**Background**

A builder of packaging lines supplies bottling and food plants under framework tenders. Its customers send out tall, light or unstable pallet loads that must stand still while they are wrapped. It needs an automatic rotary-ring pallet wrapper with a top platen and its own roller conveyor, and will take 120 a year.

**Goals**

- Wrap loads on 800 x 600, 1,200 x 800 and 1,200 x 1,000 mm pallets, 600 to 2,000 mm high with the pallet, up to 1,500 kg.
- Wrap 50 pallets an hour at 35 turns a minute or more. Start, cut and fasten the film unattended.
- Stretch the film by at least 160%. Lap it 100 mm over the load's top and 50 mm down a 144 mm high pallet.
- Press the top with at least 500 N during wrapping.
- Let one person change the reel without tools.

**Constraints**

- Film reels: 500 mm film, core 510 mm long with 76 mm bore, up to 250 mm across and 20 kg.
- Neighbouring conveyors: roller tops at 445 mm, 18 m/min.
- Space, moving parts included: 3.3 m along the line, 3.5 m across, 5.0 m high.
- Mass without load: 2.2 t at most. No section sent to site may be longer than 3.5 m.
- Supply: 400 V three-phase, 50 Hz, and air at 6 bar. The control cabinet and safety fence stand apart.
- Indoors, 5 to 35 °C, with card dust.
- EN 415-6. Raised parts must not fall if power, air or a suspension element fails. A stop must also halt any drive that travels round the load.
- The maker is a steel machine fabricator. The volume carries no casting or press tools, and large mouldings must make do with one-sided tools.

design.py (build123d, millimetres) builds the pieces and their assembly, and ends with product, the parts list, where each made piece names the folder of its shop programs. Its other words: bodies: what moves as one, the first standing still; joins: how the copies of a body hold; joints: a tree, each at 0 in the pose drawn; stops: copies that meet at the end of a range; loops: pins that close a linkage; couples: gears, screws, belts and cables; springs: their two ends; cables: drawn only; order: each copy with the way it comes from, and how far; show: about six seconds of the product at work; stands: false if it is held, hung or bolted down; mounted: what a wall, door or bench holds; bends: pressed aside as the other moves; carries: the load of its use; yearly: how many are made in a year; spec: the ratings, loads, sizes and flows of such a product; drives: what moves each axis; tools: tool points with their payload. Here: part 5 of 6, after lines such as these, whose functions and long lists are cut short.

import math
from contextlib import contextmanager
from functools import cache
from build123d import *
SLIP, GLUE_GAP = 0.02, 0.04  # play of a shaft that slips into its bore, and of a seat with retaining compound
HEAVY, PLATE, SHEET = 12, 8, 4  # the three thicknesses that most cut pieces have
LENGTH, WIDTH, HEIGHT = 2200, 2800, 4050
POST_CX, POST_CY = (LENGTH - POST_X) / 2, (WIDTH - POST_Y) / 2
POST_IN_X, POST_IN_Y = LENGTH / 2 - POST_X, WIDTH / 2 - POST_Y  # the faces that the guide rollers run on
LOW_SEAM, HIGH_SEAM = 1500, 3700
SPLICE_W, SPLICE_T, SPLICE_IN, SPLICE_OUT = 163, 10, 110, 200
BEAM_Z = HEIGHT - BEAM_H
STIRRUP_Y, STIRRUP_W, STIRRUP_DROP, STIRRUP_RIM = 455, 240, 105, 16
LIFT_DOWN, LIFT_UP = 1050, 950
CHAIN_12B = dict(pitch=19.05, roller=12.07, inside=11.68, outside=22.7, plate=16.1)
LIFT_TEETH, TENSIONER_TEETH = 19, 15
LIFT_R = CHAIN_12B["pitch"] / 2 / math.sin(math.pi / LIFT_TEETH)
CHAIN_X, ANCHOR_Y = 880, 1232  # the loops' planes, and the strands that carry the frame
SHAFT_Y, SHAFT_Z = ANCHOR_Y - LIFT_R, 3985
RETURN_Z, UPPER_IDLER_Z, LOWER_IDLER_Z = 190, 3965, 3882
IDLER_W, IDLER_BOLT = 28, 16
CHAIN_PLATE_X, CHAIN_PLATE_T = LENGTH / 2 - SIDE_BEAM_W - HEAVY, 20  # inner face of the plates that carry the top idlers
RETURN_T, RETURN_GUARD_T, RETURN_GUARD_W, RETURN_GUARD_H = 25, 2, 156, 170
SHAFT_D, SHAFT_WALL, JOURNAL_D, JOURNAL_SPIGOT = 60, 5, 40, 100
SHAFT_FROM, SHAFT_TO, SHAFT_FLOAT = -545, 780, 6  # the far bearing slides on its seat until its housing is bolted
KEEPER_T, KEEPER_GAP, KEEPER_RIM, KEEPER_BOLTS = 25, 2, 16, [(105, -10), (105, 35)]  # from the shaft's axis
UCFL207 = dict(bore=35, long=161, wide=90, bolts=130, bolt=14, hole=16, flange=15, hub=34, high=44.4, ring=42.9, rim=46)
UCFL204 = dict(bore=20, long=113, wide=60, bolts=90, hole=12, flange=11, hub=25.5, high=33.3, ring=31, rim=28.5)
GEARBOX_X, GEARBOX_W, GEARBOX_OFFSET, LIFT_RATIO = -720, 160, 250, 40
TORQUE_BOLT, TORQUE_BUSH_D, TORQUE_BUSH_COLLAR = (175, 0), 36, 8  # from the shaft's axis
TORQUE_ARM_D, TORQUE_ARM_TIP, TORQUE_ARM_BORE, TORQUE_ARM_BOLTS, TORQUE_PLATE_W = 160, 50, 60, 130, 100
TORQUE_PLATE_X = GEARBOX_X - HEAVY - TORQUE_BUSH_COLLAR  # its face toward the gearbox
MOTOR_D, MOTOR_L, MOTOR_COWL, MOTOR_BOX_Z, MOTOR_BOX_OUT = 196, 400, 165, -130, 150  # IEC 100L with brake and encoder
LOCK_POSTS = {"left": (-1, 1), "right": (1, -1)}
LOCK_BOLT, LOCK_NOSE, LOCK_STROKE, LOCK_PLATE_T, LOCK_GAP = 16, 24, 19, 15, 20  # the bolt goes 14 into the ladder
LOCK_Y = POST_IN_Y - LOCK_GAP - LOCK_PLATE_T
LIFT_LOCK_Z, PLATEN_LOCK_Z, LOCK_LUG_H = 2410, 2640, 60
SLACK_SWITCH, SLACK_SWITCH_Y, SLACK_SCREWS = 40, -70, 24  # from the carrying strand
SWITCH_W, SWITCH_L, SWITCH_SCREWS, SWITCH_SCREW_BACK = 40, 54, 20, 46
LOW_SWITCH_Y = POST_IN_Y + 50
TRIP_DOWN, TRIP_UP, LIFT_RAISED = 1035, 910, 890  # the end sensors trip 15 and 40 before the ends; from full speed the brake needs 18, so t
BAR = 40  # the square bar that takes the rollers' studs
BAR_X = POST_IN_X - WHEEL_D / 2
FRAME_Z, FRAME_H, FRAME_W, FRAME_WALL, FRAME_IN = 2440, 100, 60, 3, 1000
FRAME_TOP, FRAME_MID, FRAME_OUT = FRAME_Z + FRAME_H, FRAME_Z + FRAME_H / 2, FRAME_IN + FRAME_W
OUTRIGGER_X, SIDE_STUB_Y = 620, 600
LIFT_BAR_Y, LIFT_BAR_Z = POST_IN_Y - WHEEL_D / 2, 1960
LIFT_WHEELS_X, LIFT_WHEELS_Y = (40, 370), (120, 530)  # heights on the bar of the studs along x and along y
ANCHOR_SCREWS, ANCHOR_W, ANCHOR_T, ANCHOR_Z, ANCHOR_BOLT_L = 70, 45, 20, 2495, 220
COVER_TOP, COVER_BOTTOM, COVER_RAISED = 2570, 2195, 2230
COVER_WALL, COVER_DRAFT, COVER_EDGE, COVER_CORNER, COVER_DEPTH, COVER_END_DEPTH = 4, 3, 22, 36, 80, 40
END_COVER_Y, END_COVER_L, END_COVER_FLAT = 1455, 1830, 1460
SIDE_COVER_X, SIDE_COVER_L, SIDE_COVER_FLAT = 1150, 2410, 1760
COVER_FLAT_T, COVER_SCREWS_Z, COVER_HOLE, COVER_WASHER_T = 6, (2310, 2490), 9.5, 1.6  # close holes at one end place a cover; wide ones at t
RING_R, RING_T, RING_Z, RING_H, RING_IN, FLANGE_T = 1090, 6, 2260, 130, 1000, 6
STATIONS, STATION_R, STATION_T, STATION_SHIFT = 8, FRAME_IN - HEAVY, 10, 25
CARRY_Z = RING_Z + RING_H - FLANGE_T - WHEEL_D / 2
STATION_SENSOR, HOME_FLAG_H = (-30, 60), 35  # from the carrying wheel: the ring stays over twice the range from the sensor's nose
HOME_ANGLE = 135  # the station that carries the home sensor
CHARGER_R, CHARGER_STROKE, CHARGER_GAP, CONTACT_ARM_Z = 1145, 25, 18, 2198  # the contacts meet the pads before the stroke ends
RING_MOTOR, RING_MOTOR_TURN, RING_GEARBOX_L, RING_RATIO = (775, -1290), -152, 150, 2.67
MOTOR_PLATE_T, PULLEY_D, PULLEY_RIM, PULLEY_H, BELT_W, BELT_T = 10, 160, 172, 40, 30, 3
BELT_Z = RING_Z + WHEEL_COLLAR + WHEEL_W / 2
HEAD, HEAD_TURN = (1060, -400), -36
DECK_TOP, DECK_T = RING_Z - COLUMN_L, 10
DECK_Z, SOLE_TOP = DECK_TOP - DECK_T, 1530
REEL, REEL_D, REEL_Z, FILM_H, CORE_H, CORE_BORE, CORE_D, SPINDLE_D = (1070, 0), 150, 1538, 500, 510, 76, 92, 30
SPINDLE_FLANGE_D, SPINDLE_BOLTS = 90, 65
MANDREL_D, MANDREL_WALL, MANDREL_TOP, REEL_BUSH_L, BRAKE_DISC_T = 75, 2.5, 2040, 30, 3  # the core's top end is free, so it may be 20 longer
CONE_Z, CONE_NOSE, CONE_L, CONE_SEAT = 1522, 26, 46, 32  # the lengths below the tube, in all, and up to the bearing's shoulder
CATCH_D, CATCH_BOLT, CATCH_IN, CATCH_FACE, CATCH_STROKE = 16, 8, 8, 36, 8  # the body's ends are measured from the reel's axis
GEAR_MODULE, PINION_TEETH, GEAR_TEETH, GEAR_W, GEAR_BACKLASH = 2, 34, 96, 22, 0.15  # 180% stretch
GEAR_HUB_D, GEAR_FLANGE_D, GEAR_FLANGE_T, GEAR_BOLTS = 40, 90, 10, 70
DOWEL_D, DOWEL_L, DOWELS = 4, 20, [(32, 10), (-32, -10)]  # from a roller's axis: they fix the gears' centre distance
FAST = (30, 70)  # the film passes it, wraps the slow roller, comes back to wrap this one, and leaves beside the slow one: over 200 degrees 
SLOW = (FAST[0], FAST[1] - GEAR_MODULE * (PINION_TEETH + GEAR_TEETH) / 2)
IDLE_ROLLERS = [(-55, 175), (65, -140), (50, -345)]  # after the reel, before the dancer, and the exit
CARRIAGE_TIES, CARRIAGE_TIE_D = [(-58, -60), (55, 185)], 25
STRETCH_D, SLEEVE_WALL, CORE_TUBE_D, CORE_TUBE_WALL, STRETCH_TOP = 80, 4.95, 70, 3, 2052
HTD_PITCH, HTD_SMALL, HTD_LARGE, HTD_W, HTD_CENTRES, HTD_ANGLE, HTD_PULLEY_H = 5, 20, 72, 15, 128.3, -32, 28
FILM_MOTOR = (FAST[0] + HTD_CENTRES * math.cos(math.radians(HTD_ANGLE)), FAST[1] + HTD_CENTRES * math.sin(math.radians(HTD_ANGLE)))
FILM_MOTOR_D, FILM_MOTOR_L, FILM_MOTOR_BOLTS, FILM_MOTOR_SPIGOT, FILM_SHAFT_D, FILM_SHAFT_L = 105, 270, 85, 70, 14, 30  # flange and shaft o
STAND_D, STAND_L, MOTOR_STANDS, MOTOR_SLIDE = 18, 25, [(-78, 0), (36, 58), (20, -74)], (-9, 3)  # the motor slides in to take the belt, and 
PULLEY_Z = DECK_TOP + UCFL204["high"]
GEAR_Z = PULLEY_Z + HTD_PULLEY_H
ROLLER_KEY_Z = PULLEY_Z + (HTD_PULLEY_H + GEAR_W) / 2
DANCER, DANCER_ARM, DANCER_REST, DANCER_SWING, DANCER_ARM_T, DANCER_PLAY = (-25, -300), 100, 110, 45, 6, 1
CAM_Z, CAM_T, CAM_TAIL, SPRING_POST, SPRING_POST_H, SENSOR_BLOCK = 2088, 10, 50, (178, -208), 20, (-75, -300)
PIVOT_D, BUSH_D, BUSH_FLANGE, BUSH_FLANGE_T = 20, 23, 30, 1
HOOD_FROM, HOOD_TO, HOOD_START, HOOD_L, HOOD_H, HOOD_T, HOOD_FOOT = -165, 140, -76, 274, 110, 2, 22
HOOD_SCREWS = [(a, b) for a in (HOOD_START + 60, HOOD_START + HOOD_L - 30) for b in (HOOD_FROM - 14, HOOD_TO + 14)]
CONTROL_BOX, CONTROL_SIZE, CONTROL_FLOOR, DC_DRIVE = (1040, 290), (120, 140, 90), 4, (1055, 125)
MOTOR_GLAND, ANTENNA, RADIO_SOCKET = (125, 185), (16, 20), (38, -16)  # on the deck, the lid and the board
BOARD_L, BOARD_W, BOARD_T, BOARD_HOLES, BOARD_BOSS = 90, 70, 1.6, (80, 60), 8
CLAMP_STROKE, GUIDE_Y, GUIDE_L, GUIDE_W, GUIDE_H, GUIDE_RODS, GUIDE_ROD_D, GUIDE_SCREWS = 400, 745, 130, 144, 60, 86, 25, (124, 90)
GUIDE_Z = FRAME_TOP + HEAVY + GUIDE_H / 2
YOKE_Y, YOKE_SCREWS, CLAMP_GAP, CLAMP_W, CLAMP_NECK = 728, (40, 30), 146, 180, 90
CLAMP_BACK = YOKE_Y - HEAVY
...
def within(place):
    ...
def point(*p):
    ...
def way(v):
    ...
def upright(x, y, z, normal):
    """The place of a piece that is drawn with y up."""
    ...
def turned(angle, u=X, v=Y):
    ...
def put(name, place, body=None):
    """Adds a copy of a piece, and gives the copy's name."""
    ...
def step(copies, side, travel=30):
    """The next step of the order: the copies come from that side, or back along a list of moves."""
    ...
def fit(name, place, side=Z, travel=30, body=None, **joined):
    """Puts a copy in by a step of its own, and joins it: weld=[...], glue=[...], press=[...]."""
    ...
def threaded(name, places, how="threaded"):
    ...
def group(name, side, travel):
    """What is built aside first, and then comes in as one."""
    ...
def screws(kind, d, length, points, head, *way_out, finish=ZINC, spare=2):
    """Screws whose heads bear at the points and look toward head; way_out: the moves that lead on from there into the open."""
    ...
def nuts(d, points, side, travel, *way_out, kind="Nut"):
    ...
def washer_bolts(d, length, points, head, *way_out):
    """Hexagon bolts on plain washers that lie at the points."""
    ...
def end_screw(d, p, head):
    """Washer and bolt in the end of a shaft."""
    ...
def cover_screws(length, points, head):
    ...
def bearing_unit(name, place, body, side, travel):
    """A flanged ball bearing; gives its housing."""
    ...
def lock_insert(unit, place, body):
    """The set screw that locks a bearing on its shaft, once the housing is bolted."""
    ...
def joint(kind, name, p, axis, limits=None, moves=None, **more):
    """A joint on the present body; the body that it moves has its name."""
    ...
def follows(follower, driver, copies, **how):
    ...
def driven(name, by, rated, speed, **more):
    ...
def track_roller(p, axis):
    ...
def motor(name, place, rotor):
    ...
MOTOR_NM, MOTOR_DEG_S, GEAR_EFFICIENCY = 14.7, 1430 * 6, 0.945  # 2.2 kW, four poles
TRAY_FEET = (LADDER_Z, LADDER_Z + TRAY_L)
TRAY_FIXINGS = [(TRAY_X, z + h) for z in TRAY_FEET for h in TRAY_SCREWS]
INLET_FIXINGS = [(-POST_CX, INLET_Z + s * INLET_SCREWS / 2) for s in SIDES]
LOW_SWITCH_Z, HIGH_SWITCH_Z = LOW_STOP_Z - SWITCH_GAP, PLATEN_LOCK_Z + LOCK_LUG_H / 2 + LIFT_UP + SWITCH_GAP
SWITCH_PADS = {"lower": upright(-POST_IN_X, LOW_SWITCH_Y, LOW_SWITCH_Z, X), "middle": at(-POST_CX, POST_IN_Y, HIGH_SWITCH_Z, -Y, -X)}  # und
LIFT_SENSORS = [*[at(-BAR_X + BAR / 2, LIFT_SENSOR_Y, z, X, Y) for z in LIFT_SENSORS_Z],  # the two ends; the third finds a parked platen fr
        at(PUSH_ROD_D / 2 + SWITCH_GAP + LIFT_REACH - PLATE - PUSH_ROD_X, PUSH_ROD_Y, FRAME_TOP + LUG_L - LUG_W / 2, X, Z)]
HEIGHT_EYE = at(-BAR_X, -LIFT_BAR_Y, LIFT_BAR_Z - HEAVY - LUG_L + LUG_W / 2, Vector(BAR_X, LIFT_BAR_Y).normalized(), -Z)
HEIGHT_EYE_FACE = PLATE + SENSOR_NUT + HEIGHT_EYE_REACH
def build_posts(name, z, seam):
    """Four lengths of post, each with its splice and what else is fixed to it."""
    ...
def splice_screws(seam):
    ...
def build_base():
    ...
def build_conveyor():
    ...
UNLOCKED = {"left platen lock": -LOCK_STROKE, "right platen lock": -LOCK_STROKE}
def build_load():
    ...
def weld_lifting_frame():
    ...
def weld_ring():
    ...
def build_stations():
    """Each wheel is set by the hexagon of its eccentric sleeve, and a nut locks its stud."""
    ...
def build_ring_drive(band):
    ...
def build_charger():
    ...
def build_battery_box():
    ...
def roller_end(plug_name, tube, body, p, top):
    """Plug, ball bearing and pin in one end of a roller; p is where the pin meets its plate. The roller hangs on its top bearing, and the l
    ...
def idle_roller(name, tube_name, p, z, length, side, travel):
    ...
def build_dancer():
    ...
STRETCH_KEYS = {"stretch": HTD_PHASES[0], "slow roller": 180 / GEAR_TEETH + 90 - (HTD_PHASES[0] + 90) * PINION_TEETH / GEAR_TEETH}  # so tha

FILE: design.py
def build_stretch_drive():
    """The belt goes on before the gears, with the motor slid in."""
    joint("hinge", "film rotor", (*FILM_MOTOR, DECK_Z), Z)
    keyed = turned(HTD_PHASES[1])
    with within(Pos(*FILM_MOTOR, FILM_MOTOR_Z)), group("film motor", Z, FILM_MOTOR_L):
        plate = fit("Film motor plate", at())
        for p in MOTOR_STANDS:
            fit("Motor stand", at(*p, -STAND_L), -Z, weld=[plate])
        unit = step([put("Film motor", at()), put("Film motor rotor", at(along=keyed), "film rotor")], -Z, STAND_L + FILM_SHAFT_L)
        screws("Hex bolt", 6, 20, [(*p, PLATE) for p in bolt_circle(FILM_MOTOR_BOLTS)], Z)
        with on("film rotor"), within(at(along=keyed)):
            pulley = fit("Motor pulley", at(), Z, FILM_SHAFT_L + 2)
            screws("Set screw", 5, 6, [(0, (FILM_SHAFT_D - SLIP) / 2 + 6, PULLEY_SCREW_Z)], Y)
    washer_bolts(8, 30, [(*p, DECK_Z) for p in STANDS], -Z)
    shafts = {body: at(*p, 0, Z, turned(angle)) for (body, angle), p in zip(STRETCH_KEYS.items(), (FAST, SLOW))}
    for (body, shaft), p, wheel in zip(shafts.items(), (FAST, SLOW), ("Roller pulley", "Gear hub")):
        seat = at(*p, DECK_TOP, Z, X if p == FAST else -X)
        housing = bearing_unit("Roller bearing", seat, body, Z, 85)
        with within(seat):
            for dowel in DOWELS:
                fit("Dowel pin", at(*dowel, UCFL204["flange"]), Z, DOWEL_L + 2, press=[housing, "Carriage deck-1"])
            screws("Hex bolt", 10, 25, [(s * UCFL204["bolts"] / 2, 0, UCFL204["flange"]) for s in SIDES], Z)
        lock_insert(UCFL204, seat, body)
        with on(body), within(shaft):
            fit("Roller key", at(UCFL204["bore"] / 2 - KEYS[20][2], 0, ROLLER_KEY_Z, X, Z), X, 10)
            fit(wheel, at(z=PULLEY_Z), Z, 55)
    belt, = threaded("Timing belt", [at(*FAST, HTD_Z)], "wound")
    for (body, shaft), gear in zip(shafts.items(), ("Stretch pinion", "Stretch gear")):
        with on(body), within(shaft):
            fit(gear, at(z=GEAR_Z), Z, 25)
            end_screw(8, (0, 0, GEAR_Z + GEAR_W), Z)
    with on("slow roller"), within(shafts["slow roller"]):
        washer_bolts(8, 35, [(*p, GEAR_Z + GEAR_W) for p in bolt_circle(GEAR_BOLTS)], Z)
    follows("film rotor", "stretch", (pulley, "Roller pulley-1"), belt=belt)
    follows("slow roller", "stretch", ("Stretch gear-1", "Stretch pinion-1"), ratio=-PINION_TEETH / GEAR_TEETH)
    ratio = HTD_LARGE / HTD_SMALL
    driven("stretch", unit, 2.39 * ratio * 0.97, 3000 * 6 / ratio, peak=4.5 * ratio * 0.97)

def build_rollers():
    """The two plates and all that stands between them."""
    sole = fit("Carriage sole", at(z=SOLE_TOP - PLATE))
    fit("Flanged bush", at(*DANCER, SOLE_TOP), Z, 10, press=[sole])
    step([put("Carriage tie", at(*p, SOLE_TOP)) for p in CARRIAGE_TIES], Z, 10)
    screws("Sunk screw", 10, 25, [(*p, SOLE_TOP - PLATE) for p in SOLE_SCREWS[10]], -Z)
    for k, p in enumerate(IDLE_ROLLERS):
        idle_roller(f"idle roller {k + 1}", "Idle tube", p, SOLE_TOP, ROLLERS_L, Z, 10)
    for (body, angle), p in zip(STRETCH_KEYS.items(), (FAST, SLOW)):
        joint("hinge", body, (*p, DECK_TOP), Z)
        with group(f"{body} core", Z, 10):
            core = fit("Stretch core", at(*p, STRETCH_Z), body=body)
            fit("Stretch journal", at(*p, STRETCH_TOP, Z, turned(angle)), Z, 20, body, weld=[core])
            fit("Stretch sleeve", at(*p, STRETCH_Z), -Z, STRETCH_TOP - STRETCH_Z + 5, body, glue=[core])
            roller_end("Stretch plug", core, body, (*p, SOLE_TOP), top=False)
    screws("Sunk screw", 8, 25, [(*p, SOLE_TOP - PLATE) for p in SOLE_SCREWS[8]], -Z)
    build_dancer()
    with group("deck", Z, 100):
        deck = fit("Carriage deck", at(z=DECK_Z))
        fit("Flanged bush", at(*DANCER, DECK_Z, -Z), -Z, 10, press=[deck])
    screws("Cap screw", 10, 25, [(*p, DECK_TOP) for p in CARRIAGE_TIES], Z)
    screws("Cap screw", 8, 25, [(*p, DECK_TOP) for p in IDLE_ROLLERS], Z)


def build_dancer_spring():
    with on("dancer"):
        cam = fit("Dancer cam", at(*DANCER, CAM_Z), Z, 20)
        fit("Cross pin", at(DANCER[0], DANCER[1] - CROSS_PIN_L / 2 - 2, CAM_Z + CAM_T / 2, -Y), -Y, CROSS_PIN_L + 12, press=[cam, "Dancer rod-1"])
        fit("Spring post", at(DANCER[0] + CAM_TAIL, DANCER[1], CAM_Z + CAM_T), Z, CAM_T + 2)
    fit("Spring post", at(*SPRING_POST, DECK_TOP), Z, CAM_T + 2)
    a, b = DANCER_SPRING_ENDS
    line = (b - a).normalized()
    a, b = a + line * SPRING_HOOK, b - line * SPRING_HOOK
    spring = fit("Dancer spring", at(*a, up=line), Z, 30)
    SPRINGS.append({"copy": spring, "from": ["dancer", point(a)], "to": ["ring", point(b)]})
    aim = -math.degrees(math.asin(SENSOR_OFFSET / math.dist(DANCER, SENSOR_BLOCK)))
    with within(at(*SENSOR_BLOCK, 0, Z, -turned(aim))):
        with group("dancer sensor", Z, 30):
            fit("Sensor block", at(z=DECK_TOP))
            fit("Dancer sensor", at(10 - DANCER_REACH, -SENSOR_OFFSET, CAM_Z + CAM_T / 2, -X), X, 30)
        screws("Cap screw", 6, 20, [(0, 0, DECK_Z)], -Z)


def build_reel():
    """A full reel is pushed up the mandrel until the catches spring out under its core; no tool is needed, and nothing else comes off."""
    long = DECK_Z - CONE_Z
    with within(Pos(*REEL)):
        with group("spindle", Z, long):
            spindle = fit("Reel spindle", at(z=SPINDLE_Z))
            fit("Spindle flange", at(z=DECK_TOP), weld=[spindle])
        screws("Hex bolt", 8, 20, [(*p, DECK_TOP + HEAVY) for p in bolt_circle(SPINDLE_BOLTS)], Z)
        fit("Reel brake spring", at(z=MANDREL_TOP + BRAKE_DISC_T), -Z, long)
        fit("Reel brake disc", at(z=MANDREL_TOP), -Z, long)
        joint("hinge", "reel", (0, 0, REEL_Z + CORE_H / 2), Z)
        with group("mandrel", -Z, long):
            tube = fit("Reel mandrel", at(z=CONE_Z + CONE_NOSE), body="reel")
            bush = fit("Reel bush", at(z=MANDREL_TOP, up=-Z), Z, REEL_BUSH_L, "reel", press=[tube])
            fit("Dowel pin", at(MANDREL_D / 2 - 0.2, 0, MANDREL_TOP - REEL_BUSH_PIN, X), X, DOWEL_L + 2, "reel", press=[tube, bush])
            cone = fit("Reel cone", at(z=CONE_Z), -Z, CONE_L, "reel", glue=[tube])
            _, outer = step([put("Bearing inner ring", at(z=REEL_BEARING_Z)), put("Bearing outer ring", at(z=REEL_BEARING_Z), "reel")], -Z, CONE_SEAT + 2)
            JOINS.append([outer, cone, "glue"])
        fit("Spindle pin", at(z=REEL_BEARING_Z), -Z, CONE_L + 5)
        screws("Cap screw", 8, 40, [(0, 0, REEL_BEARING_Z - SPINDLE_PIN_HEAD)], -Z, -Z * CONE_SEAT)
        with on("reel"):
            catches = {}
            for s, name in zip(SIDES, ("inner catch", "outer catch")):
                place, body = at(0, 0, CATCH_Z, X * s, Z), joint("slide", name, (s * CATCH_FACE, 0, CATCH_Z), X * -s, (0, CATCH_STROKE))
                sleeve, bolt = step([put("Catch body", place), put("Catch bolt", place, body)], X * s, CATCH_FACE)
                JOINS.append([sleeve, cone, "glue"])  # set to depth with thread locker
                catches[bolt] = [-v * CATCH_STROKE for v in way(X * s)]
            change = joint("slide", "reel change", (0, 0, REEL_Z), -Z, (0, long), comes_out=True, holds_by=[bolt, "Film reel-1"],
                    after=dict.fromkeys(("inner catch", "outer catch"), CATCH_STROKE))
        fit("Film reel", at(z=REEL_Z), -Z, long, change)
        STEPS[-1][-1]["aside"] = catches


def build_carriage():
    with group("carriage", -Z, 130):
        with within(at(*HEAD, 0, Z, turned(HEAD_TURN))):
            build_rollers()
            build_stretch_drive()
            build_dancer_spring()
            fit("Cable gland", at(*MOTOR_GLAND, DECK_TOP), Z, DECK_T + 2)
            with group("hood", Z, HOOD_H + 5):
                hood = fit("Gear hood", upright(HOOD_START, 0, DECK_TOP, X))
                for s, x in zip(SIDES, (HOOD_START - HOOD_T, HOOD_START + HOOD_L)):
                    fit("Hood end", upright(x, 0, DECK_TOP, X), X * s, weld=[hood])
            screws("Button screw", 6, 10, [(*p, DECK_TOP + HOOD_T) for p in HOOD_SCREWS], Z)
        with within(Pos(*CONTROL_BOX, DECK_TOP)):
            fit("Control box", at())
            screws("Cap screw", 6, 12, [(*p, CONTROL_FLOOR) for p in CONTROL_SCREWS], Z)
            fit("Carriage board", at(0, 0, BOARD_Z, Z, Y), Z, CONTROL_SIZE[2])
            screws("Cap screw", 3, 8, [(*p, BOARD_Z + BOARD_T) for p in BOARD_SCREWS], Z)
            fit("Control box lid", at(z=CONTROL_SIZE[2]))
            screws("Cap screw", 4, 16, [(*p, CONTROL_SIZE[2] + 6) for p in LID_SCREWS], Z)
            fit("Antenna", at(*ANTENNA, CONTROL_SIZE[2] + 6), Z, ANTENNA_STUD + 2)
            fit("Battery switch", at(z=-DECK_T, up=-Z), -Z)
            screws("Cap screw", 6, 12, [(*p, -DECK_T - SHEET) for p in ISOLATOR_HOLES], -Z)
        with within(Pos(*DC_DRIVE, DECK_TOP)):
            fit("DC drive", at())
            screws("Cap screw", 6, 12, [(*p, SHEET) for p in DC_DRIVE_SCREWS], Z)
        build_reel()
    screws("Hex bolt", 12, 30, [(*p, DECK_Z) for p in HANGERS], -Z)


JAWS = {"welder": (0, 1), "backing bar": (0, -1), "left jaw": (1, -1), "right jaw": (1, 1)}  # pair, side


def build_jaw(name):
    pair, s = JAWS[name]
    y, inward = CLAMP_FRONT + JAW_PAIRS[pair], Y if pair == 0 else -Y
    arm_y, middle, pin_z = y + s * JAW_SHIFT, s * (JAW_L - JAW_BAR_L / 2), JAW_Z + JAW_LEVER
    joint("hinge", name, (0, arm_y, JAW_Z), Y * s, (0, JAW_SWING))
    with on(joint("hinge", f"{name} cylinder", (s * JAW_LEVER, arm_y, RAM_Z), Y * s, (-8, 8))):
        rod_body = joint("slide", f"{name} rod", (s * JAW_LEVER, arm_y, pin_z), -Z, (0, 2 * JAW_LEVER))
    with on(name), group(name, -Y, CLAMP_GAP + JAW_SEAT_L + 10):
        arm = fit("Jaw arm", upright(0, arm_y, JAW_Z, Y * -s))
        hub = fit("Jaw hub", at(0, y + s * BUSH_FLANGE_T, JAW_Z, Y * s), Y * s, 15, weld=[arm])
        bar = fit("Jaw bar", upright(middle, y, JAW_Z + JAW_PAD_T + JAW_BAR_T / 2, X), -Z, weld=[arm])
        fit({"welder": "Sealing strip", "backing bar": "Backing pad"}.get(name, "Jaw pad"), at(middle, y, JAW_Z), -Z, glue=[bar])
        for along, out in ((BUSH_FLANGE_T, Y * -s), (BUSH_FLANGE_T + JAW_HUB_L, Y * s)):
            fit("Flanged bush", at(0, y + s * along, JAW_Z, out), out, 10, press=[hub])
        if name == "welder":
            ends = [Vector(middle + t * WIRE_HOLDERS / 2, y, JAW_Z + JAW_PAD_T - WIRE_HOLDER_T) for t in SIDES]
            step([put("Wire holder", at(*p, Z, Y)) for p in ends], -Z, 10)
            screws("Button screw", 5, 10, ends, -Z)
            step([put("Wire terminal", at(*(p + Y * WIRE_REACH))) for p in ends], -Z, 10)
            nuts(3, [p + Y * WIRE_REACH + Z * WIRE_HOLDER_T for p in ends], Z, 6)
        eye = at(s * JAW_LEVER, arm_y, RAM_Z, -Z, inward)
        ram = step([put("Jaw cylinder", eye, f"{name} cylinder"), put("Jaw cylinder rod", eye, rod_body)], Z, 35)
        fit("Clevis screw", at(s * JAW_LEVER, arm_y - CLEVIS_GAP * inward.Y, pin_z, inward), inward, 40, rod_body)
    LOOPS.append({"between": [rod_body, name], "at": [s * JAW_LEVER, arm_y, pin_z], "axis": [0, 1, 0]})
    driven(name, ram, 990 * JAW_LEVER / 1000, 150, peak=1178 * JAW_LEVER / 1000)  # a cylinder's rating is its pull, and its peak its push


def build_clamp():
    """The head goes in until its photocell sees the load, and the closed-centre valve holds it there."""
    middle, face = at(0, GUIDE_Y + GUIDE_L / 2, GUIDE_Z, -Y), CLAMP_FRONT - PLATE
    joint("slide", "clamp", (0, GUIDE_Y, GUIDE_Z), -Y, (0, CLAMP_STROKE), after=UNLOCKED | {"platen frame": LIFT_RAISED})
    unit = step([put("Clamp guide", middle), put("Clamp yoke", middle, "clamp")], Z, 70)
    screws("Cap screw", 8, 70, [(x, GUIDE_Y + GUIDE_L / 2 + y, GUIDE_Z + GUIDE_H / 2) for x, y in grid(*GUIDE_SCREWS)], Z)
    driven("clamp", unit, 105 * CLAMP_BAR, 300, peak=125 * CLAMP_BAR)
    with on("clamp"):
        with group("clamp head", -Y, 30):
            back = fit("Clamp back", upright(0, YOKE_Y, JAW_Z, -Y))
            fit("Neck pad", at(0, CLAMP_MOVING_Y, CLAMP_TRACK_TOP), Y, weld=[back])
            fit("Jaw shaft", at(0, CLAMP_FRONT, JAW_Z, Y), -Y, 10)
            fit("Washer 10", at(0, YOKE_Y, JAW_Z, Y), Y, 5)
            screws("Hex bolt", 10, 25, [(0, YOKE_Y + END_WASHER_T, JAW_Z)], Y)
            for name in ("right jaw", "left jaw", "welder", "backing bar"):
                build_jaw(name)
            with group("clamp front", -Y, 70):
                front = fit("Clamp front", upright(0, CLAMP_FRONT, JAW_Z, -Y))
                fit("Clamp pad", upright(0, face, JAW_Z + CLAMP_PAD_Z, -Y), -Y, glue=[front])
                fit("Load photocell", at(0, face - SENSOR_NUT - LOAD_EYE_REACH, JAW_Z + LOAD_EYE_Z, -Y), -Y, 60)
            end_screw(10, (0, face, JAW_Z), -Y)
            for s in SIDES:
                y, names = CLAMP_FRONT, list(RAM_SLEEVES)[::-s]
                for name in names:
                    fit(name, at(s * JAW_LEVER, y, RAM_Z, Y), X * s, 45)
                    y += RAM_SLEEVES[name] + RAM_EYE
            screws("Cap screw", RAM_PIN_D, 190, [(s * JAW_LEVER, face, RAM_Z) for s in SIDES], -Y)
            nuts(RAM_PIN_D, [(s * JAW_LEVER, YOKE_Y, RAM_Z) for s in SIDES], Y, 30, kind="Lock nut")
        screws("Cap screw", 8, 25, [(x, CLAMP_BACK, GUIDE_Z + z) for x, z in grid(*YOKE_SCREWS)], -Y)
    track = at(0, CLAMP_TRACK_Y, CLAMP_TRACK_Z, X, Z)
    step([put("Clamp energy chain", track), put("Clamp energy chain end", track, "clamp")], Y, 100)
    screws("Button screw", 6, 10, [(x, CLAMP_FIXED_Y, GUIDE_Z + y + SHEET) for x, y, _ in GUIDE_TAPS], Z)
    with on("clamp"):
        screws("Button screw", 6, 10, [(x, CLAMP_MOVING_Y, CLAMP_TRACK_TOP - SHEET) for x, _ in TRACK_HOLES], -Z)


def build_locks(name, z, out, **more):
    """A locking bolt at each ladder strip; out: how far it stands out of its body as drawn."""
    for side, (sx, sy) in LOCK_POSTS.items():
        x, y, ahead = sx * POST_CX, sy * LOCK_Y, Y * sy
        body = joint("slide", f"{side} {name} lock", (x, y, z), ahead, (-out, LOCK_STROKE - out), **more)
        unit = [put("Lock body", at(x, y, z, ahead)), put("Lock bolt", at(x, y + sy * out, z, ahead), body)]
        driven(body, step(unit, -ahead, 20 + out), 300, 800)


def build_anchors():
    """Two long bolts hang from each corner of the frame: they are screwed through the anchor, and carry the take-up block between nuts."""
    for sx, sy in CORNERS:
        upper, lower = chain_ends(sy)
        bolts, tip = lambda z: [(*p, z) for p in ANCHOR_HOLES], FRAME_TOP + HEAVY - ANCHOR_BOLT_L
        with within(at(sx * CHAIN_X, sy * ANCHOR_Y, 0, Z, X * sy)):
            screws("Hex bolt", 12, ANCHOR_BOLT_L, bolts(FRAME_TOP + HEAVY), Z)
            nuts(12, bolts(FRAME_TOP), -Z, FRAME_TOP - tip + 2)
            fit("Chain anchor", at(z=upper), -Z, upper + ANCHOR_T - tip)
            nuts(12, bolts(lower + ANCHOR_T / 2 + NUT_HEIGHTS[12]), -Z, lower + 2 * ANCHOR_T - tip)
            fit("Take up block", at(z=lower), -Z, lower + ANCHOR_T - tip)
            nuts(12, bolts(lower - ANCHOR_T / 2), -Z, lower - tip, kind="Lock nut")
            fit("Slack switch", at(z=FRAME_TOP + HEAVY))
            screws("Cap screw", 5, 50, [(*p, FRAME_TOP + HEAVY + SLACK_SWITCH) for p in SLACK_HOLES], Z)


def build_lifting_frame():
    with on(joint("slide", "lift", (0, 0, FRAME_MID), Z, (-LIFT_DOWN, LIFT_UP), after=UNLOCKED | {"platen frame": LIFT_UP})), group("lifting frame", Z, 2450):
        weld_lifting_frame()
        with on(joint("hinge", "ring", (0, 0, BELT_Z), Z)), group("ring", -Z, 200):
            band = weld_ring()
        build_anchors()
        build_stations()
        build_ring_drive(band)
        build_charger()
        with on("ring"):
            build_battery_box()
            build_carriage()
        build_clamp()
        for sx, sy in CORNERS:
            for z in LIFT_WHEELS_X:
                track_roller((sx * (BAR_X + BAR / 2), sy * LIFT_BAR_Y, LIFT_BAR_Z + z), X * sx)
            for z in LIFT_WHEELS_Y:
                track_roller((sx * BAR_X, sy * (LIFT_BAR_Y + BAR / 2), LIFT_BAR_Z + z), Y * sy)
        step([put("Buffer", at(sx * PUSH_ROD_X, sy * PUSH_ROD_Y, FRAME_TOP + HEAVY)) for sx, sy in CORNERS], Z, 12)
        for place in LIFT_SENSORS:
            with within(place):
                fit("Lift sensor", at(z=PLATE - LIFT_REACH, up=-Z), Z, LIFT_REACH + 2)
        with within(HEIGHT_EYE):
            fit("Height photocell", at(z=HEIGHT_EYE_FACE), Z, 40)
        build_locks("lift", LIFT_LOCK_Z, 0, after={"lift": -10})
        for name, x in (("Junction box", JUNCTION_X), ("Valve terminal", VALVES_X)):
            fit(name, at(x, FRAME_OUT + PLATE, FRAME_MID, Y), Y)
        screws("Cap screw", 6, 10, [(x, FRAME_OUT + PLATE + SHEET, FRAME_MID) for x in REAR_FITTINGS], Y)


def build_platen_frame():
    """Its bolts park it in the ladder strips while the ring goes on down."""
    frame = joint("slide", "platen frame", (0, 0, CROSS_Z), Z, (-PLATEN_FRAME_DOWN, LIFT_UP), holds_by=["Lock bolt-3", "Upper ladder-2"],
            after=UNLOCKED | {"platen": -PRESS_OUT, "lift": -LIFT_DOWN})
    with on(frame), group("platen frame", Z, 1750):
        hub, arms, knees = fit("Hub plate", at(z=HUB_TOP - HUB_T)), {}, {}
        for sx, sy in CORNERS:
            out = turned(CROSS_ANGLE, X * sx, Y * sy)
            side = turned(CROSS_ANGLE - 90, X * sx, Y * sy)
            arm = arms[sx, sy] = fit("Cross arm", at(*(out * CROSS_START + Z * CROSS_Z), out, side), -Z, weld=[hub])
            knee = knees[sx, sy] = fit("Knee post", at(sx * KNEE_X, sy * KNEE_Y, CROSS_Z - KNEE_H / 2), Y * sy, weld=[arm])
            tip = out * (CROSS_END + CROSS_W / 2 / math.tan(math.radians(CROSS_ANGLE))) + side * (CROSS_W / 2) + Z * CROSS_Z
            fit("Knee brace", laid(*tip, out, Z, side * BRACE_T), side, weld=[arm, knee])
            fit("Push rod", at(sx * PUSH_ROD_X, sy * PUSH_ROD_Y, PUSH_ROD_Z), -Z, weld=[arm])
            links = [fit("Trolley link", upright(sx * (KNEE_X + KNEE_W / 2), sy * KNEE_Y, z, X * sx), X * sx, weld=[knee]) for z in LINKS_Z]
            plate = fit("Trolley plate", laid(sx * TROLLEY_X, sy * TROLLEY_Y, TROLLEY_Z, Y * sy, Z, X * sx * PLATE), X * sx, weld=links)
            bar = fit("Trolley bar", at(sx * BAR_X, sy * TROLLEY_Y, TROLLEY_Z), X * sx, weld=[plate])
            if (sx, sy) in LOCK_POSTS.values():
                fit("Lock lug", laid(sx * POST_CX, sy * LOCK_Y, PLATEN_LOCK_Z, X * sx, Z, Y * sy * LOCK_PLATE_T), X * sx, weld=[plate])
            elif sx < 0:
                fit("Track arm", upright(-BAR_X, FRONT_BRACKET_Y, TRACK_ARM_Z, Y), -Y, weld=[bar])
        fit("Lower hub plate", at(z=CROSS_Z - CROSS_H / 2 - PLATE), -Z, weld=arms.values())
        for sy in SIDES:
            for name, z in (("Cross bar", CROSS_Z), ("Tie rod", TIE_ROD_Z)):
                fit(name, upright(KNEE_W / 2 - KNEE_X, sy * KNEE_Y, z, X), Y * sy, 60, weld=[knees[sx, sy] for sx in SIDES])
        for sx, sy in CORNERS:
            for z in TROLLEY_WHEELS:
                track_roller((sx * (BAR_X + BAR / 2), sy * TROLLEY_Y, TROLLEY_Z + z), X * sx)
            track_roller((sx * BAR_X, sy * (TROLLEY_Y - BAR / 2), TROLLEY_Z + THIRD_WHEEL), Y * -sy)
        fit("Flanged bush", at(0, PLATEN_GUIDE_Y, HUB_TOP), Z, 10, press=[hub])
        joint("slide", "platen", (0, 0, HUB_TOP), -Z, (-PRESS_OUT, PRESS_STROKE - PRESS_OUT))
        unit = step([put("Platen cylinder", at(z=HUB_TOP, up=-Z)), put("Platen cylinder rod", at(z=HUB_TOP - PRESS_OUT, up=-Z), "platen")], Z, PRESS_OUT + 80)
        screws("Hex bolt", 8, 30, [(*p, HUB_TOP - HUB_T) for p in grid(PRESS_SCREWS, PRESS_SCREWS)], -Z)
        driven("platen", unit, 280 * PRESS_BAR, 200, peak=311 * PRESS_BAR)
        with on("platen"), group("platen", -Z, SPREADER_TOP + PLATEN_GUIDE_L + HUB_T + 10 - HUB_TOP):
            tray = fit("Platen", upright(0, 0, PLATEN_Z, X))
            spreader = fit("Platen spreader", at(z=PLATEN_Z + SHEET), weld=[tray])
            fit("Platen stem", at(z=SPREADER_TOP + STEM_L, up=-Z), weld=[spreader])
            fit("Platen guide", at(0, PLATEN_GUIDE_Y, SPREADER_TOP), weld=[spreader])
            fit("Platen pad", at(z=PLATEN_Z - PLATEN_PAD_T), -Z, glue=[tray])
        fit("Track bracket", laid(FRONT_TRACK_X, FRONT_BRACKET_Y, FRONT_MOVING_Z, X, Z, -Y * TRACK_PAD_T), -Y)
        screws("Hex bolt", 8, 20, [(-BAR_X, FRONT_BRACKET_Y - TRACK_PAD_T, TRACK_ARM_Z + s * TRACK_ARM_BOLTS / 2) for s in SIDES], -Y)
    with on("platen frame"):
        build_locks("platen", PLATEN_LOCK_Z, LOCK_STROKE)


def weld_top_frame():
    tops, beams = {}, {}
    for sx, sy in ((-1, -1), (1, -1), (1, 1), (-1, 1)):
        tops[sx, sy] = put("Top post", at(sx * POST_CX, sy * POST_CY, HIGH_SEAM, Z, X * sx))
    for s, name in zip(SIDES, ("Front beam", "Rear beam")):
        beams[0, s] = put(name, upright(0, s * WIDTH / 2, BEAM_Z, X * -s))
        beams[s, 0] = put("Side beam", upright(s * LENGTH / 2, 0, BEAM_Z, Y * s))
    JOINS.extend([top, beams[key], "weld"] for (sx, sy), top in tops.items() for key in ((sx, 0), (0, sy)))
    for copy in (beams[0, -1], tops[-1, -1], tops[1, -1], beams[-1, 0], beams[1, 0], tops[-1, 1], tops[1, 1], beams[0, 1]):
        step([copy], Z, HEIGHT - HIGH_SEAM + 10)
    for (sx, sy), top in tops.items():
        fit("Post cap", at(sx * POST_CX, sy * POST_CY, HEIGHT - SHEET), weld=[top])
        fit("Rear chain plate" if sy > 0 else "Front chain plate", laid(sx * CHAIN_PLATE_X, sy * WIDTH / 2, BEAM_Z, Y * sy, Z, X * sx * CHAIN_PLATE_T),
                [Y * -sy * 130, X * -sx * 60], weld=[beams[0, sy], beams[sx, 0]])
    for sx, sy in CORNERS:
        fit("Stirrup", laid(sx * CHAIN_PLATE_X, sy * STIRRUP_Y, BEAM_Z, Y, Z, X * sx * HEAVY), X * -sx, weld=[beams[sx, 0]])
    fit("Torque plate", laid(TORQUE_PLATE_X, SHAFT_Y, SHAFT_Z, Y, Z, -X * HEAVY), -Y, 130, weld=[beams[0, 1]])
    for s in SIDES:
        fit("Torque bush", at(TORQUE_PLATE_X + (s - 1) * HEAVY / 2, SHAFT_Y + TORQUE_BOLT[0], SHAFT_Z + TORQUE_BOLT[1], X * s), [X * s * 10, -Y * 130])
    fit("Track pad", laid(FRONT_TRACK_X, -WIDTH / 2, FRONT_FIXED_Z, X, Z, -Y * PLATE), -Y, weld=[tops[-1, -1]])


def build_lift_drive():
    key = turned(LIFT_PHASES["drive"], Y, Z)
    with within(Pos(0, SHAFT_Y, SHAFT_Z)):
        for name, y in (("cross shaft", 0), ("lift layshaft", LAYSHAFT_X), ("lift rotor", -GEARBOX_OFFSET)):
            joint("hinge", name, (GEARBOX_X + GEARBOX_W / 2, y, 0), X)
        with group("lift drive", [-Y * TORQUE_PLATE_W, Z * 260], 260):
            with on("cross shaft"):
                tube = fit("Cross shaft", at(SHAFT_FROM, up=X))
                for s, name in zip(SIDES, ("Drive journal", "End journal")):
                    fit(name, at(s * JOURNAL_END, 0, 0, X * -s, key), X * s, JOURNAL_SPIGOT + 5, weld=[tube])
                seat = key * (JOURNAL_D / 2 - KEYS[JOURNAL_D][2])
                fit("Gearbox key", at(*(seat + X * (GEARBOX_X + GEARBOX_W / 2)), key, X), key, 10)
            parts = motor("Lift", at(GEARBOX_X + GEARBOX_W, -GEARBOX_OFFSET, 0, -X, -Y), "lift rotor")
            gears = [put("Lift gear layshaft", at(GEARBOX_X, LAYSHAFT_X, 0, X), "lift layshaft"),
                    put("Lift gear output", at(GEARBOX_X, 0, 0, X, key), "cross shaft")]
            step([*parts, put("Lift gear case", at(GEARBOX_X, up=X)), *gears], -X, JOURNAL_END + GEARBOX_X + GEARBOX_W + 5)
            fit("Torque arm", at(GEARBOX_X - HEAVY, up=X), -X, JOURNAL_END + GEARBOX_X + 5)
            screws("Hex bolt", 10, 25, [(GEARBOX_X - HEAVY, *p) for p in bolt_circle(TORQUE_ARM_BOLTS)], -X)
            for s in SIDES:
                with on("cross shaft"):
                    fit("Sprocket key", at(*(seat + X * s * SPROCKET_KEY_X), key, X), key, 10)
                    fit("Drive sprocket", at(s * CHAIN_X, 0, 0, X * -s, key), X * s, JOURNAL_END - CHAIN_X + SPROCKET_L + 5)
                    screws("Set screw", 8, 12, [key * (SPROCKET_HUB / 2) + X * s * (CHAIN_X - SPROCKET_SCREW_Z)], key)
                bearing_unit("Shaft bearing", at(s * CHAIN_PLATE_X, up=X * -s), "cross shaft", X * s, 50)
        for s in SIDES:
            screws("Hex bolt", UCFL207["bolt"], 30, [(s * (CHAIN_PLATE_X - UCFL207["flange"]), t * UCFL207["bolts"] / 2, 0) for t in SIDES], X * -s, spare=0.5)
            lock_insert(UCFL207, at(s * CHAIN_PLATE_X, up=X * -s), "cross shaft")
        washer_bolts(12, 50, [(TORQUE_PLATE_X - HEAVY - TORQUE_BUSH_COLLAR, *TORQUE_BOLT)], -X, -Y * TORQUE_PLATE_W, Z * 150)
    follows("lift layshaft", "cross shaft", gears, ratio=-5, unit=True)
    follows("lift rotor", "lift layshaft", (parts[1], gears[0]), ratio=-LIFT_RATIO / 5, unit=True)
    force = MOTOR_NM * LIFT_RATIO * GEAR_EFFICIENCY * 1000 / LIFT_R
    driven("lift", parts[:2], round(force, -2), math.radians(MOTOR_DEG_S / LIFT_RATIO) * LIFT_TEETH * CHAIN_12B["pitch"] / math.tau, peak=round(2 * force, -2),
            brake=True)


def build_lift_chains():
    for k, (sx, side) in enumerate(zip(SIDES, ("left", "right"))):
        inward, chain, face = X * -sx, f"Lift chain-{k + 1}", sx * (CHAIN_X - IDLER_W / 2)
        for name, (y, z, radius) in list(LIFT_LOOP.items())[1:]:
            kind, low = "Tensioner" if "tensioner" in name else "Idler", "return" in name
            body, place = joint("hinge", f"{side} {name}", (sx * CHAIN_X, y, z), X), at(sx * CHAIN_X, y, z, X, turned(LIFT_PHASES[name], Y, Z))
            out = [Y * 150, Z * 150] if name == "front upper idler" else []  # out of the front beam
            fit("Return spacer" if low else "Idler spacer", at(sx * (CHAIN_X + IDLER_W / 2), y, z, -inward), [inward * 30, *out])
            _, wheel = step([put(f"{kind} race", place), put(f"{kind} sprocket", place, body)], [inward * 30, *out])
            if low:
                fit("Return guard", at(face, y, z, Z, Y * -sx), inward, 80)
            screws("Hex bolt", IDLER_BOLT, 90 if kind == "Idler" and not low else 110, [(face - sx * RETURN_GUARD_T * low, y, z)], inward, *out)
            if kind == "Tensioner":
                nuts(IDLER_BOLT, [(sx * (CHAIN_PLATE_X + HEAVY), y, z)], -inward, 30, Y * -math.copysign(200, y), inward * 200)
            follows(body, "cross shaft", (wheel, f"Drive sprocket-{k + 1}"), belt=chain, crossed=radius < 0)
        pins = [put("Chain pin", at(sx * CHAIN_X, sy * ANCHOR_Y, z, X), "lift") for sy in SIDES for z in chain_ends(sy)]
        STEPS[-1].append({"put": [put("Lift chain", at(sx * CHAIN_X, 0, RETURN_Z, X)), *pins], "in_place": "threaded"})
        seat = sx * (CHAIN_X + IDLER_W / 2)
        step([put("Idler spacer", at(seat, SHAFT_Y + y, SHAFT_Z + z, -inward)) for y, z in KEEPER_BOLTS], [inward * 80, -Y * 40, Z * 150])
        fit("Chain keeper", laid(seat, SHAFT_Y, SHAFT_Z, Y, Z, inward * KEEPER_T), [inward * 40, -Y * 25, Z * 150])
        screws("Hex bolt", IDLER_BOLT, 90, [(seat - sx * KEEPER_T, SHAFT_Y + y, SHAFT_Z + z) for y, z in KEEPER_BOLTS], inward, -Y * 40, Z * 150)
    follows("cross shaft", "lift", ("Drive sprocket-1", "Chain anchor-3"), belt="Lift chain-1", ratio=round(360 / (LIFT_TEETH * CHAIN_12B["pitch"]), 4))

def build_fittings():
    """What is screwed to the rear left post."""
    for z in TRAY_FEET:
        fit("Cable tray", at(TRAY_X, TRAY_Y, z), [Y * 4, Z * (HEIGHT - z)])
    screws("Button screw", 6, 10, [(x, TRAY_Y + SHEET, z) for x, z in TRAY_FIXINGS], Y)
    fit("Inlet box", upright(-POST_CX, TRAY_Y, INLET_Z, Y), Y)
    screws("Cap screw", 6, 10, [(x, TRAY_Y + SHEET, z) for x, z in INLET_FIXINGS], Y)
    fit("Earth terminal", at(-POST_CX, TRAY_Y, EARTH_Z, Y, X), Y)
    screws("Cap screw", 6, 8, [(-POST_CX, TRAY_Y + 1, EARTH_Z)], Y)


def build_last():
    """Switches, energy chains and covers."""
    for place in SWITCH_PADS.values():
        with within(place):
            fit("Limit switch", at(z=PLATE))
            screws("Cap screw", 5, 45, [(*p, PLATE + SWITCH_W) for p in SWITCH_HOLES], Z)
    for name, body, place, side in (("Lift energy chain", "lift", upright(REAR_TRACK_X + REAR_TRACK["bend"], REAR_TRACK_Y, REAR_TRACK_Z, -Y), Y),
                                    ("Platen energy chain", "platen frame", upright(FRONT_TRACK_X, FRONT_TRACK_Y - FRONT_TRACK["bend"], FRONT_TRACK_Z, -X),
                                    -X)):
        step([put(name, place), put(f"{name} end", place, body)], side, 100)
    for body, (x, y, z), head, across in (("portal", (REAR_TRACK_STEP - LENGTH / 2, REAR_TRACK_Y, REAR_FIXED_Z), X, Y),
            ("lift", (REAR_MOVING_X, REAR_TRACK_Y, REAR_MOVING_Z), -X, Y),
                                          ("portal", (FRONT_TRACK_X, -WIDTH / 2 - PLATE, FRONT_FIXED_Z), -Y, X),
                                          ("platen frame", (FRONT_TRACK_X, FRONT_BRACKET_Y, FRONT_MOVING_Z), Y, X)):
        with on(body):
            screws("Button screw", 6, 10, [Vector(x, y, z) + head * SHEET + across * s * TRACK_SCREWS / 2 for s in SIDES], head)
    with on("lift"):
        for name, out, reach, span in [("End cover", Y * s, END_COVER_Y, OUTRIGGER_X) for s in SIDES] + [("Side cover", X * s, SIDE_COVER_X, SIDE_STUB_Y)
                for s in SIDES]:
            with within(upright(*(out * reach), out)):
                fit(name, at(0, COVER_BOTTOM, -COVER_DEPTH), Z, COVER_DEPTH)
                cover_screws(12, [(s * span, z, 0) for s in SIDES for z in COVER_SCREWS_Z], Z)


build_base()
build_conveyor()
build_load()
build_posts("middle", LOW_SEAM, HIGH_SEAM)
splice_screws(LOW_SEAM)
build_fittings()
build_lifting_frame()
build_platen_frame()
with group("top frame", Z, SPLICE_OUT + 10):
    weld_top_frame()
    build_lift_drive()
splice_screws(HIGH_SEAM)
build_lift_chains()
build_last()


def copies(name, piece):
    return [place * piece for place in PLACES[name]]


# ---------------------------------------------------------------- cables and hoses
# The control cabinet and the fence with its light barriers stand apart. The cabinet's isolator, breakers, converters, PLC and safety
# relay end at the inlet box's sockets. Its stop button, the fence's door and the barriers open the safety relay, which cuts the
# converters and the heaters, drops the brakes and dumps the air, so that the locks spring out. It also cuts the supply of the stop
# transmitter in the junction box, as does the mains isolator: the receiver on the ring then drops two contactors in series with the
# film drive, and closes them again only if both mirror contacts have answered. The battery switch by the reel cuts that drive by hand.
# Each lift sensor stops the lift in its direction; the third does so under a parked platen frame. Behind them, a limit switch opens the
# safety relay. So does a slack switch, which also breaks the lock valve's coil directly. Every mains cable has an earth core to its motor or box.
#   400 V, converter 1, 5 A (10 A peak)    lift motor and brake         4 x 2.5 + 2 x 1 mm2, up the tray; encoder beside it
#   400 V, converter 2, 5 A (10 A peak)    ring motor and brake         4 x 2.5 + 2 x 1 mm2, rear energy chain, junction box
#   400 V, converter 3, 1.5 A (3 A peak)   conveyor motor               4 x 1.5 mm2, in the conveyor's far side
#   230 V 10 A, 24 V 4 A and field bus     junction box                 hybrid cable, rear energy chain; two pairs of it are the safety relay's
#   24 V 4 A, the junction box's I/O       valves, ring encoder, home sensor, lift sensors, reed switches
#   24 V 20 A, the heater transformer      sealing strip and hot wire by its relay, through the clamp's energy chain
#   28 V 50 A, the battery charger         charging contacts, 2 x 10 mm2; live as soon as they lie on the pads
#   24 V 42 Ah, batteries on the ring      fuse 63 A beside the plus pole, two contactors, battery switch, DC drive and film motor, 2 x 16 mm2;
#                                          stop receiver (fuse 2 A) and the contactors' coils; carriage board (fuse 1 A) and dancer sensor
#   24 V 1 A, the cabinet's inputs         limit switches, the platen's reed switches (front energy chain)
#   air, 6 bar                             valve terminal: jaws, charger, lift locks; inlet box: platen locks
#   air, 2 bar                             clamp slide, by the valve with closed centre; platen
# A pallet takes 0.2 Ah from the batteries, and 20 s on the pads give back 0.28 Ah.
CABLES = []
AIR = "#2a5caa plastic"


def cable(d, *route, finish="black rubber"):
    """A cable along straight runs, with a bend of four diameters at each corner; a name in the route is the body of what follows."""
    body, knots, through = "portal", [], []
    for item in route:
        body = item if isinstance(item, str) else body
        knots += [] if isinstance(item, str) else [(body, Vector(item))]
    for k, (body, p) in enumerate(knots):
        for q, sign in [(knots[j][1], j - k) for j in (k - 1, k + 1) if 0 <= j < len(knots)]:
            back = min(4 * d, (q - p).length / 2.2) if 0 < k < len(knots) - 1 else 0
            through.append([body, point(p + (q - p).normalized() * back), way((q - p).normalized() * sign)])
    CABLES.append({"d": d, "finish": finish, "through": through})


def up_the_tray(dx, dy, top):
    x, y = TRAY_X + dx, TRAY_Y + dy
    return [(x, y, INLET_Z + INLET_SIZE[1] / 2), (x, y, top)]


def u_bend(centre, r, across):
    return [Vector(centre) + turned(angle, across, Z) * r / math.cos(math.pi / 8) for angle in (202.5, 247.5, 292.5, 337.5)]


def lay_portal_cables():
    box_x, box_y, over = GEARBOX_X + GEARBOX_W - MOTOR_BOX_Z, SHAFT_Y - GEARBOX_OFFSET, HEIGHT + 45
    for d, dx, end_x in ((14, -17, box_x + 20), (7, -3, box_x - 20)):  # lift motor with brake, and its encoder
        *run, (x, y, _) = up_the_tray(dx, 13, over)
        cable(d, *run, (x, y, over), (end_x, POST_CY + dx, over), (end_x, box_y + 45, over))
    back, inner, outer = SWITCH_L + 25, PLATE + SWITCH_W / 2 - POST_IN_X, -LENGTH / 2 - 5
    *run, (x, y, z) = up_the_tray(22, 12, LOW_SWITCH_Z - back)
    cable(5, *run, (x, y, z), (inner, y, z), (inner, LOW_SWITCH_Y, z), (inner, LOW_SWITCH_Y, LOW_SWITCH_Z - SWITCH_L))
    *run, (x, y, z) = up_the_tray(-22, 32, HIGH_SWITCH_Z + back)
    front = POST_IN_Y - PLATE - SWITCH_W / 2
    cable(5, *run, (x, y, z), (outer, y, z), (outer, front, z), (-POST_CX, front, z), (-POST_CX, front, HIGH_SWITCH_Z + SWITCH_L))
    cable(6, (45 - POST_CX, TRAY_Y + 12, INLET_Z + INLET_SIZE[1] / 2), (45 - POST_CX, TRAY_Y + 3.5, EARTH_Z), (20 - POST_CX, TRAY_Y + 3.5, EARTH_Z),
            finish="#9fbf2a plastic")  # protective earth
    floor, low = WIDTH / 2 + 60, INLET_Z - INLET_SIZE[1] / 2
    motor_y, beside, channel, under = ROLL_MOTOR_Y + 245, -LENGTH / 2 - 45, FAR_SIDE_Y + SIDE_W / 2, SIDE_Z - BEARER_H - 10
    cable(10, (-POST_CX + 30, floor + 15, low), (-POST_CX + 30, floor + 15, 20), (beside, floor + 15, 20), (beside, channel + 90, 20),
            (beside, channel + 90, SIDE_Z + 40), (beside + 100, channel, SIDE_Z + 12), (LEG_X - 250, channel, SIDE_Z + 12),
            (LEG_X - 150, channel + 50, SIDE_Z + 12), (LEG_X - 90, channel + 50, under), (LEG_X - 90, motor_y, under), (LEG_X, motor_y, under - 50),
            (ROLLER_XS[-1], motor_y, under - 50), (ROLLER_XS[-1], motor_y, ROLL_MOTOR_Z - 100))  # conveyor motor
    eye_y = EYE_PLATE_Y - 37
    cable(5, (-POST_CX - 30, floor, low), (-POST_CX - 30, floor, 20), (-LENGTH / 2 - 25, floor, 20), (-LENGTH / 2 - 25, eye_y - 25, 20),
            (EYE_X, eye_y - 25, 60), (EYE_X, eye_y - 25, EYE_Z), (EYE_X, eye_y, EYE_Z))

    r, top, box = REAR_TRACK["bend"], REAR_FIXED_Z + 110, FRAME_OUT + 70
    for d, dx, dy, end, finish in ((14, 16, -18, (JUNCTION_X - 100, box, FRAME_Z), "black rubber"), (12, 1, 0, (JUNCTION_X - 60, box, FRAME_Z), "grey rubber"),
            (12, -13, 18, (VALVES_X - 70, FRAME_OUT + 40, FRAME_MID - 35), AIR)):
        *run, (x, y, _) = up_the_tray(dx, 38, top)
        lane, under = REAR_TRACK_Y + dy, REAR_MOVING_Z + 25 + dy / 2
        cable(d, *run, (x, y, top), (REAR_TRACK_X, lane, top), *u_bend((REAR_TRACK_X + r, lane, REAR_TRACK_Z), r, X), "lift",
                (REAR_TRACK_X + 2 * r, lane, under), (REAR_TRACK_X + 2 * r - dy, POST_CY, under), (REAR_TRACK_X + 2 * r - dy, box + 90 + dy, FRAME_Z - 70),
                (end[0], box + 90 + dy, FRAME_Z - 70), (*end[:2], FRAME_Z - 70), end, finish=finish)

    r, lid = FRONT_TRACK["bend"], HEIGHT + 20
    out, beside = turned(CROSS_ANGLE, -X, -Y), turned(CROSS_ANGLE - 90, -X, -Y)
    on_arms = lambda reach, shift, sy=-1: ((out * reach + beside * shift).X, sy * abs((out * reach + beside * shift).Y), HUB_TOP + 6)
    tee, to_lock = (-150, 0, HUB_TOP + 8), [on_arms(260, 0, 1), on_arms(1100, 0, 1), (-750, 900, CROSS_Z + 45), (-POST_CX, LOCK_Y - 130, PLATEN_LOCK_Z + 30),
            (-POST_CX, LOCK_Y - 75, PLATEN_LOCK_Z)]
    ends = [(10, AIR, [(-70, -20, HUB_TOP + 20), (-PRESS_E / 2, -20, HUB_TOP + 20)]),
            (10, AIR, [(-70, 0, HUB_TOP + 20), (-70, 0, HUB_TOP + PRESS_BODY - 20), (-PRESS_E / 2, 0, HUB_TOP + PRESS_BODY - 20)]),
            (6, "grey rubber", [(-70, 20, HUB_TOP + 20), (-70, 20, HUB_TOP + 90), (4 - PRESS_E / 2, 20, HUB_TOP + 90)]), (6, AIR, [tee, *to_lock])]
    for k, (d, finish, end) in enumerate(ends):
        shift = 11 * k - 16
        *run, (x, y, _) = up_the_tray(shift + 6, 25, lid)
        lane, arm = FRONT_TRACK_X + shift, TRACK_ARM_Z + 75
        entry = on_arms(1300, shift)  # they come in between the cross bar and the tie rod, clear of the top beam
        cable(d, *run, (x, y, lid), (lane, FRONT_TRACK_Y, lid), (lane, FRONT_TRACK_Y, FRONT_TRACK_Z + 500), "platen frame",
                *u_bend((lane, FRONT_TRACK_Y - r, FRONT_TRACK_Z), r, -Y), (lane, FRONT_TRACK_Y - 2 * r, arm), (entry[0], FRONT_TRACK_Y - 2 * r, entry[2]),
                entry, on_arms(260, shift), *end, finish=finish)
    cable(6, "platen frame", tee, (0, -110, HUB_TOP + 8), *[(-x, -y, z) for x, y, z in to_lock], finish=AIR)


ON_FRAME, OVER_GUIDE = FRAME_TOP + 20, FRAME_TOP + 90  # the heights at which cables run on the lifting frame


def from_box(dx, x=JUNCTION_X, z=FRAME_TOP):
    return ["lift", (x + dx, FRAME_OUT + 50, z), (x + dx, FRAME_OUT + 50, OVER_GUIDE)]


def from_valve(k):
    return from_box(22 * k - 77, VALVES_X, FRAME_MID + VALVES_SIZE[1] / 2)


def lay_lift_cables():
    top, middle, corner = ON_FRAME, FRAME_IN + FRAME_W / 2, FRAME_IN * (math.sqrt(2) - 1)
    box_z = RING_Z - MOTOR_PLATE_T - RING_GEARBOX_L + MOTOR_BOX_Z
    for d, dx, shift, dz in ((14, 130, 9, 25), (7, 105, -9, -25)):  # ring motor with brake, and its encoder; on the side away from the chain
        side = Vector(RING_MOTOR) + turned(RING_MOTOR_TURN + 90) * 100 + Z * (box_z + dz)
        drop, riser = side + turned(RING_MOTOR_TURN) * (85 - shift), (OUTRIGGER_X - 70 + 1.5 * shift, -POST_CY - 45)
        cable(d, *from_box(dx), (160, FRAME_OUT + 50 + shift, OVER_GUIDE), (corner, middle + shift, top), (middle + shift, corner, top),
                (middle + shift, -corner, top), (riser[0], -middle + riser[0] - corner - 1.4 * shift, top), (*riser, top),
                (*riser, drop.Z + 60), drop, side + turned(RING_MOTOR_TURN) * 45)
    with within(Rot(0, 0, HOME_ANGLE)):
        (s, z), plug = STATION_SENSOR, STATION_R - STATION_T + HOME_REACH - 62
        home = [point(*p) for p in ((middle, s, top), (plug - 20, s, top), (plug - 20, s, CARRY_Z + z), (plug, s, CARRY_Z + z))]
    cable(5, *from_box(-110), (-corner, middle, top), *home)
    behind, plug = [(HEIGHT_EYE * Pos(0, 0, HEIGHT_EYE_FACE - back)).position for back in (84, 62)]
    lane, pocket, bar_x, bar_y = -middle - 15, -FRAME_OUT - 50, BAR / 2 + 4 - BAR_X, -LIFT_BAR_Y - 15
    cable(5, *from_box(-122), (-corner - 35, middle, top), (lane, corner + 20, top), (lane, 50 - FRAME_IN, top), (lane, -middle, top + 30), (bar_x, pocket, top + 30),
            (bar_x, pocket, FRAME_MID), (bar_x, bar_y, FRAME_Z), (bar_x, bar_y, LIFT_BAR_Z - 40), behind + Z * 50, behind, plug)
    for k, place in enumerate(LIFT_SENSORS):
        x, y, z = (place * Pos(0, 0, PLATE - LIFT_REACH + 62)).position
        lane, side, under = x + 50 + 10 * k, JUNCTION_X - 130, FRAME_OUT + 110 + 12 * k
        run = from_box(-135) if z > FRAME_TOP else ["lift", (side, under, FRAME_Z), (side, under, FRAME_Z - 30), (lane, under, FRAME_Z - 30), (lane, y, FRAME_Z - 30)]
        cable(5, *run, (lane, y, z), (x, y, z))
    y, z, rail = ANCHOR_Y + SLACK_SWITCH_Y, FRAME_TOP + HEAVY + SLACK_SWITCH / 2, FRAME_IN + 8
    for sx, dx in zip(SIDES, (-70, 65)):  # the four slack switches lie in series
        inner, outer = (sx * (CHAIN_X + s * SLACK_SWITCH / 2) for s in SIDES)
        cable(5, *from_box(dx), (inner - sx * 300, y, OVER_GUIDE), (inner - sx * 60, y, z), (inner, y, z))
        turn = [(outer, y, z), (outer + sx * 40, y, z), (sx * rail, FRAME_IN, top - 10)]
        cable(5, "lift", *turn, *[(a, -b, c) for a, b, c in turn[::-1]])
    beside, under = CHARGER_R + CHARGER_W / 2, CHARGER_TOP - 50
    cable(14, "lift", (JUNCTION_X + 120, beside, FRAME_Z), (JUNCTION_X + 120, beside + 50, under), (0, beside + 50, under), (0, beside, under))  # charger
    cable(6, *from_valve(0), (120, beside + 40, OVER_GUIDE), (120, beside + 40, under + 20), (0, beside + 40, under + 20), (0, beside, under + 20), finish=AIR)
    cable(6, *from_box(50), (VALVES_X - 130, FRAME_OUT + 50, OVER_GUIDE), (VALVES_X - 130, FRAME_OUT + 50, FRAME_MID + 25),
            (VALVES_X - 100, FRAME_OUT + 50, FRAME_MID + 25), finish="grey rubber")
    to_locks = ([(-500, FRAME_OUT + 25, OVER_GUIDE)], [(corner + 25, middle + 20, top), (middle + 22, corner + 20, top), (middle + 22, -900, top)])
    for (sx, sy), k, via in zip(LOCK_POSTS.values(), (1, 7), to_locks):
        end = [(940, FRAME_OUT + 10, top), (940, FRAME_OUT + 15, LIFT_LOCK_Z), (POST_CX, FRAME_OUT + 15, LIFT_LOCK_Z), (POST_CX, LOCK_Y - 75, LIFT_LOCK_Z)]
        cable(6, *from_valve(k), *via, *[(sx * x, sy * y, z) for x, y, z in end], finish=AIR)
